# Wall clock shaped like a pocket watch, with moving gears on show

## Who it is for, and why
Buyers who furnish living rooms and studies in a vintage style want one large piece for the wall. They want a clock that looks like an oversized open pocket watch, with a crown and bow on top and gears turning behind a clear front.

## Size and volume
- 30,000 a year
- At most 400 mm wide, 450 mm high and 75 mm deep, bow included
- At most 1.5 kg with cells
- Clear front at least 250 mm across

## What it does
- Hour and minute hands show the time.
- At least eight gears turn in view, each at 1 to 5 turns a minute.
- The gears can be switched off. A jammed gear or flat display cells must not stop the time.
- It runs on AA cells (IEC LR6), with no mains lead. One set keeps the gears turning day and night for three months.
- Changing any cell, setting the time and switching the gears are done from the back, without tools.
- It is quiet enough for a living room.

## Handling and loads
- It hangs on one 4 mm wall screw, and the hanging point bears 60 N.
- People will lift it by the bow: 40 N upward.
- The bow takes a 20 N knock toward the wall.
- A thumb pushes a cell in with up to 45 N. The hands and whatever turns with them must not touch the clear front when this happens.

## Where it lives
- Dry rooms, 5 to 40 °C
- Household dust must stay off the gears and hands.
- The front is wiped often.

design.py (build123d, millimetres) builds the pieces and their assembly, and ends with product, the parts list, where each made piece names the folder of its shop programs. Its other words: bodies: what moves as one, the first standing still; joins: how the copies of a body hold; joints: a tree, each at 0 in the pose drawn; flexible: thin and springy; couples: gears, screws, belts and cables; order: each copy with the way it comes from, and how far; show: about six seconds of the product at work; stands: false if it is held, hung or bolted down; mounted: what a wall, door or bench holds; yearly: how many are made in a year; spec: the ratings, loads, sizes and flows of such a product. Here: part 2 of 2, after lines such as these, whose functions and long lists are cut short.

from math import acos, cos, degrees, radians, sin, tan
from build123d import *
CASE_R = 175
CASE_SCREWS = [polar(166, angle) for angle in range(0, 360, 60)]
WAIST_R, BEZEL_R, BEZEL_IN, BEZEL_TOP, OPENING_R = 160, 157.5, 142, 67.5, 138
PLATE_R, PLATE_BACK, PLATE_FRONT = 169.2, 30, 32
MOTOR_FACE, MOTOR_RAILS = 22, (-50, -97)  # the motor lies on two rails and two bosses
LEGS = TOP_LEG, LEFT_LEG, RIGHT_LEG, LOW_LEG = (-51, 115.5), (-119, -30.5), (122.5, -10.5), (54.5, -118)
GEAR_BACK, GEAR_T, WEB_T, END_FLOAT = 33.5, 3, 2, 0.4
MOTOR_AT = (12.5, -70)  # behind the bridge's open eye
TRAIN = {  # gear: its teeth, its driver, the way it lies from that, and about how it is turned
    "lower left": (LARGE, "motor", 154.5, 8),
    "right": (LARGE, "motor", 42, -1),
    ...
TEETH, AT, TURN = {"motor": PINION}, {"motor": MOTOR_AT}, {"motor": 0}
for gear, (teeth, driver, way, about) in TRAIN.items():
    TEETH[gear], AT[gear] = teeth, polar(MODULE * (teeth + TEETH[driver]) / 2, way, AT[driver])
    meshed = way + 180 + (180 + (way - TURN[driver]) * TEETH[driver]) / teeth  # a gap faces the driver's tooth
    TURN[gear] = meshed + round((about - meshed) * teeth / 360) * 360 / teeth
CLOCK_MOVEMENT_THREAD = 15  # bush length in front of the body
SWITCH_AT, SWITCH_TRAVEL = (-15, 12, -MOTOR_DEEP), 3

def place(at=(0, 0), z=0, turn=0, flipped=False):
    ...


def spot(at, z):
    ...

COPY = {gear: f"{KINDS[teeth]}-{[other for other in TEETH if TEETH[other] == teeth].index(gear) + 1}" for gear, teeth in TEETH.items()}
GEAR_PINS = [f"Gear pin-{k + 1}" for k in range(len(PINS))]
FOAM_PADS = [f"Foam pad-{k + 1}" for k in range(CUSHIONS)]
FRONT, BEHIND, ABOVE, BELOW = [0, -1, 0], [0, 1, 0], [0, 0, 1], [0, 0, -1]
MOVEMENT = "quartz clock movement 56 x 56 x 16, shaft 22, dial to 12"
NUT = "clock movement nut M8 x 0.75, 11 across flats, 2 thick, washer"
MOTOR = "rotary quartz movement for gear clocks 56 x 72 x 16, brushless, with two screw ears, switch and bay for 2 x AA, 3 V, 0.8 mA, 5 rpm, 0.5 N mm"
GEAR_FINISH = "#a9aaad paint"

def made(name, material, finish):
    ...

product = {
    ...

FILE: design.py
    "pieces": {
        **made("Rear case", "ABS", "#181716 plastic"),
        **made("Front case", "ABS", "#3b322e paint"),
        **made("Dial ring", "ABS", "#18181a plastic"),
        **made("Gear plate", "ABS", "#222225 plastic"),
        **made("Bridge", "ABS", "#e2e3e8 paint"),
        **made("Large gear", "ABS", GEAR_FINISH),
        **made("Holed gear", "ABS", GEAR_FINISH),
        **made("Medium gear", "ABS", GEAR_FINISH),
        **made("Small gear", "ABS", GEAR_FINISH),
        **made("Drive pinion", "acetal (POM)", "black plastic"),
        **made("Hour hand", "aluminium 5052-H32", "black paint"),
        **made("Minute hand", "aluminium 5052-H32", "black paint"),
        **made("Centre cap", "acetal (POM)", "black plastic"),
        **made("Stem foot", "ABS", "black plastic"),
        **made("Crown", "ABS", "black plastic"),
        **made("Bow", "structural steel S355", "black paint"),
        **made("Gear pin", "cold-heading steel C10C", "blackened steel"),
        "Glass": {"bought": "clock glass, flat, 284 x 2, edge ground", "material": "glass", "finish": "clear", "grams": 317},
        "Bridge screw": {"bought": "TAPPING 2.9x9.5"},
        "Case screw": {"bought": "TAPPING 2.9x13"},
        "Stem screw": {"bought": "TAPPING 2.9x22"},
        "Tie screw": {"bought": "TAPPING 2.9x13"},
        "Motor screw": {"bought": "TAPPING 2.9x9.5"},
        "Cell": {"bought": "CELL AA"},
        "Foam pad": {"bought": "self-adhesive foam pad 12 x 3 x 3", "material": "foam", "finish": "black foam", "grams": 0.01},
        "Gear motor": {"bought": MOTOR, "material": "abs", "finish": "black plastic", "grams": 38},
        "Motor shaft": {"bought": MOTOR, "material": "stainless steel 304", "finish": "stainless steel", "grams": 1.5},
        "Motor contacts": {"bought": MOTOR, "material": "spring steel", "finish": "nickel", "grams": 0.3, "flexible": True},
        "Switch knob": {"bought": MOTOR, "material": "abs", "finish": "grey plastic", "grams": 0.1},
        "Movement": {"bought": MOVEMENT, "material": "abs, with a brass bush", "finish": "black plastic", "grams": 34.4,
                     "threads": [{"male": True, "d": 8, "pitch": 0.75, "from": [0, 0, 0], "to": [0, 0, CLOCK_MOVEMENT_THREAD]}]},
        "Hour shaft": {"bought": MOVEMENT, "material": "brass", "finish": "brass", "grams": 1.56},
        "Minute shaft": {"bought": MOVEMENT, "material": "brass", "finish": "brass", "grams": 1.66},
        "Second shaft": {"bought": MOVEMENT, "material": "stainless steel 304", "finish": "stainless steel", "grams": 0.15},
        "Movement contacts": {"bought": MOVEMENT, "material": "spring steel", "finish": "nickel", "grams": 0.3, "flexible": True},
        "Movement washer": {"bought": NUT, "material": "brass", "finish": "brass", "grams": 0.43},
        "Movement nut": {"bought": NUT, "material": "brass", "finish": "brass", "grams": 1.04,
                         "threads": [{"male": False, "d": 8, "pitch": 0.75, "from": [0, 0, 0.5], "to": [0, 0, 2.5]}]},
    },
    "bodies": {
        "frame": ["Rear case-1"],
        "motor": ["Motor shaft-1", "Drive pinion-1"],
        **{gear: [COPY[gear]] for gear in TRAIN},
        "hour": ["Hour shaft-1", "Hour hand-1"],
        "minute": ["Minute shaft-1", "Minute hand-1"],
        "second": ["Second shaft-1", "Centre cap-1"],
        "switch": ["Switch knob-1"],
    },
    "joins": [
        *[[pin, "Gear plate-1", "press"] for pin in GEAR_PINS],
        ["Hour hand-1", "Hour shaft-1", "press"],
        ["Minute hand-1", "Minute shaft-1", "press"],
        ["Centre cap-1", "Second shaft-1", "press"],
        *[[cushion, "Dial ring-1", "glue"] for cushion in FOAM_PADS],
        ["Cell-1", "Movement contacts-1", "clamp"],
        ["Cell-2", "Motor contacts-1", "clamp"],
        ["Cell-3", "Motor contacts-2", "clamp"],
    ],
    "joints": [
        *[{"name": gear, "type": "hinge", "on": "frame", "moves": gear, "at": spot(AT[gear], GEAR_BACK), "axis": FRONT} for gear in AT],
        *[{"name": shaft, "type": "hinge", "on": tube, "moves": shaft, "at": spot((0, 0), PLATE_BACK), "axis": BEHIND}
          for shaft, tube in (("hour", "frame"), ("minute", "frame"), ("second", "minute"))],  # the seconds pin runs in the minute tube; the movement gears them 1 : 12 : 720 inside its case
        {"name": "switch", "type": "slide", "on": "frame", "moves": "switch", "at": list((place(MOTOR_AT, MOTOR_FACE) * Pos(SWITCH_AT)).position), "axis": BELOW, "range": [0, SWITCH_TRAVEL]},
    ],
    "couples": [{"follows": gear, "drive": driver, "ratio": -TEETH[driver] / teeth, "between": [COPY[gear], COPY[driver]]} for gear, (teeth, driver, *_) in TRAIN.items()],
    "order": [
        {"put": ["Rear case-1"]},
        {"put": ["Stem foot-1"], "from": ABOVE, "travel": 15},
        {"put": ["Bow-1"], "from": ABOVE, "travel": 15},
        {"put": ["Crown-1"], "path": [[0, 0, 7], [0, -40, 0]]},
        {"put": ["Stem screw-1"], "from": BELOW, "travel": 28},
        {"group": "works", "steps": [
            {"put": ["Gear plate-1"]},
            {"put": GEAR_PINS, "from": FRONT, "travel": 20},
            {"put": ["Gear motor-1", "Motor shaft-1", "Switch knob-1", "Motor contacts-1", "Motor contacts-2"], "from": BEHIND, "travel": 30},
            {"put": ["Motor screw-1", "Motor screw-2"], "from": BEHIND, "travel": 30},
            *[{"put": [COPY[gear]], "from": FRONT, "travel": 22} for gear in AT],
            {"put": ["Bridge-1"], "from": FRONT, "travel": 25},
            {"put": ["Movement-1", "Movement contacts-1", "Hour shaft-1", "Minute shaft-1", "Second shaft-1"], "from": BEHIND, "travel": 50},
            {"put": ["Movement washer-1"], "from": FRONT, "travel": 15},
            {"put": ["Movement nut-1"], "from": FRONT, "travel": 15},
            {"put": [f"Bridge screw-{k + 1}" for k in range(len(LEGS))], "from": BEHIND, "travel": 35},
            {"put": ["Hour hand-1"], "from": FRONT, "travel": 15},
            {"put": ["Minute hand-1"], "from": FRONT, "travel": 15},
            {"put": ["Centre cap-1"], "from": FRONT, "travel": 15}]},
        {"put": ["@works"], "from": FRONT, "travel": 50},
        {"put": ["Tie screw-1", "Tie screw-2"], "from": BEHIND, "travel": 35},
        {"put": ["Dial ring-1"], "from": FRONT, "travel": 40},
        {"put": FOAM_PADS, "from": FRONT, "travel": 10},
        {"put": ["Glass-1"], "from": FRONT, "travel": 30},
        {"put": ["Front case-1"], "from": FRONT, "travel": 45},
        {"put": [f"Case screw-{k + 1}" for k in range(len(CASE_SCREWS))], "from": BEHIND, "travel": 45},
        {"put": ["Cell-1", "Cell-2", "Cell-3"], "from": BEHIND, "travel": 40},
    ],
    "show": [
        {"move": {"switch": SWITCH_TRAVEL}, "seconds": 0.5},
        {"move": {"motor": 180, "minute": 360, "hour": 360 / 12, "second": 59 * 360}, "seconds": 6, "steady": True},
    ],
    "stands": False,
    "mounted": ["Rear case-1"],  # it hangs by its keyhole on one wall screw

    "spec": {"size": [2 * CASE_R, BEZEL_TOP, 400], "grams": 1350, "volts": 3, "run_hours": 3000,  # four months on two alkaline cells
             "loads": [{"on": "Bow-1", "newtons": 40, "way": ABOVE}, {"on": "Bow-1", "newtons": 20, "way": BEHIND},  # lifted by the bow at three times its weight; a knock
                       {"on": "Movement-1", "newtons": 45, "way": FRONT}, {"on": "Gear motor-1", "newtons": 45, "way": FRONT}]},  # a thumb presses a cell in
}
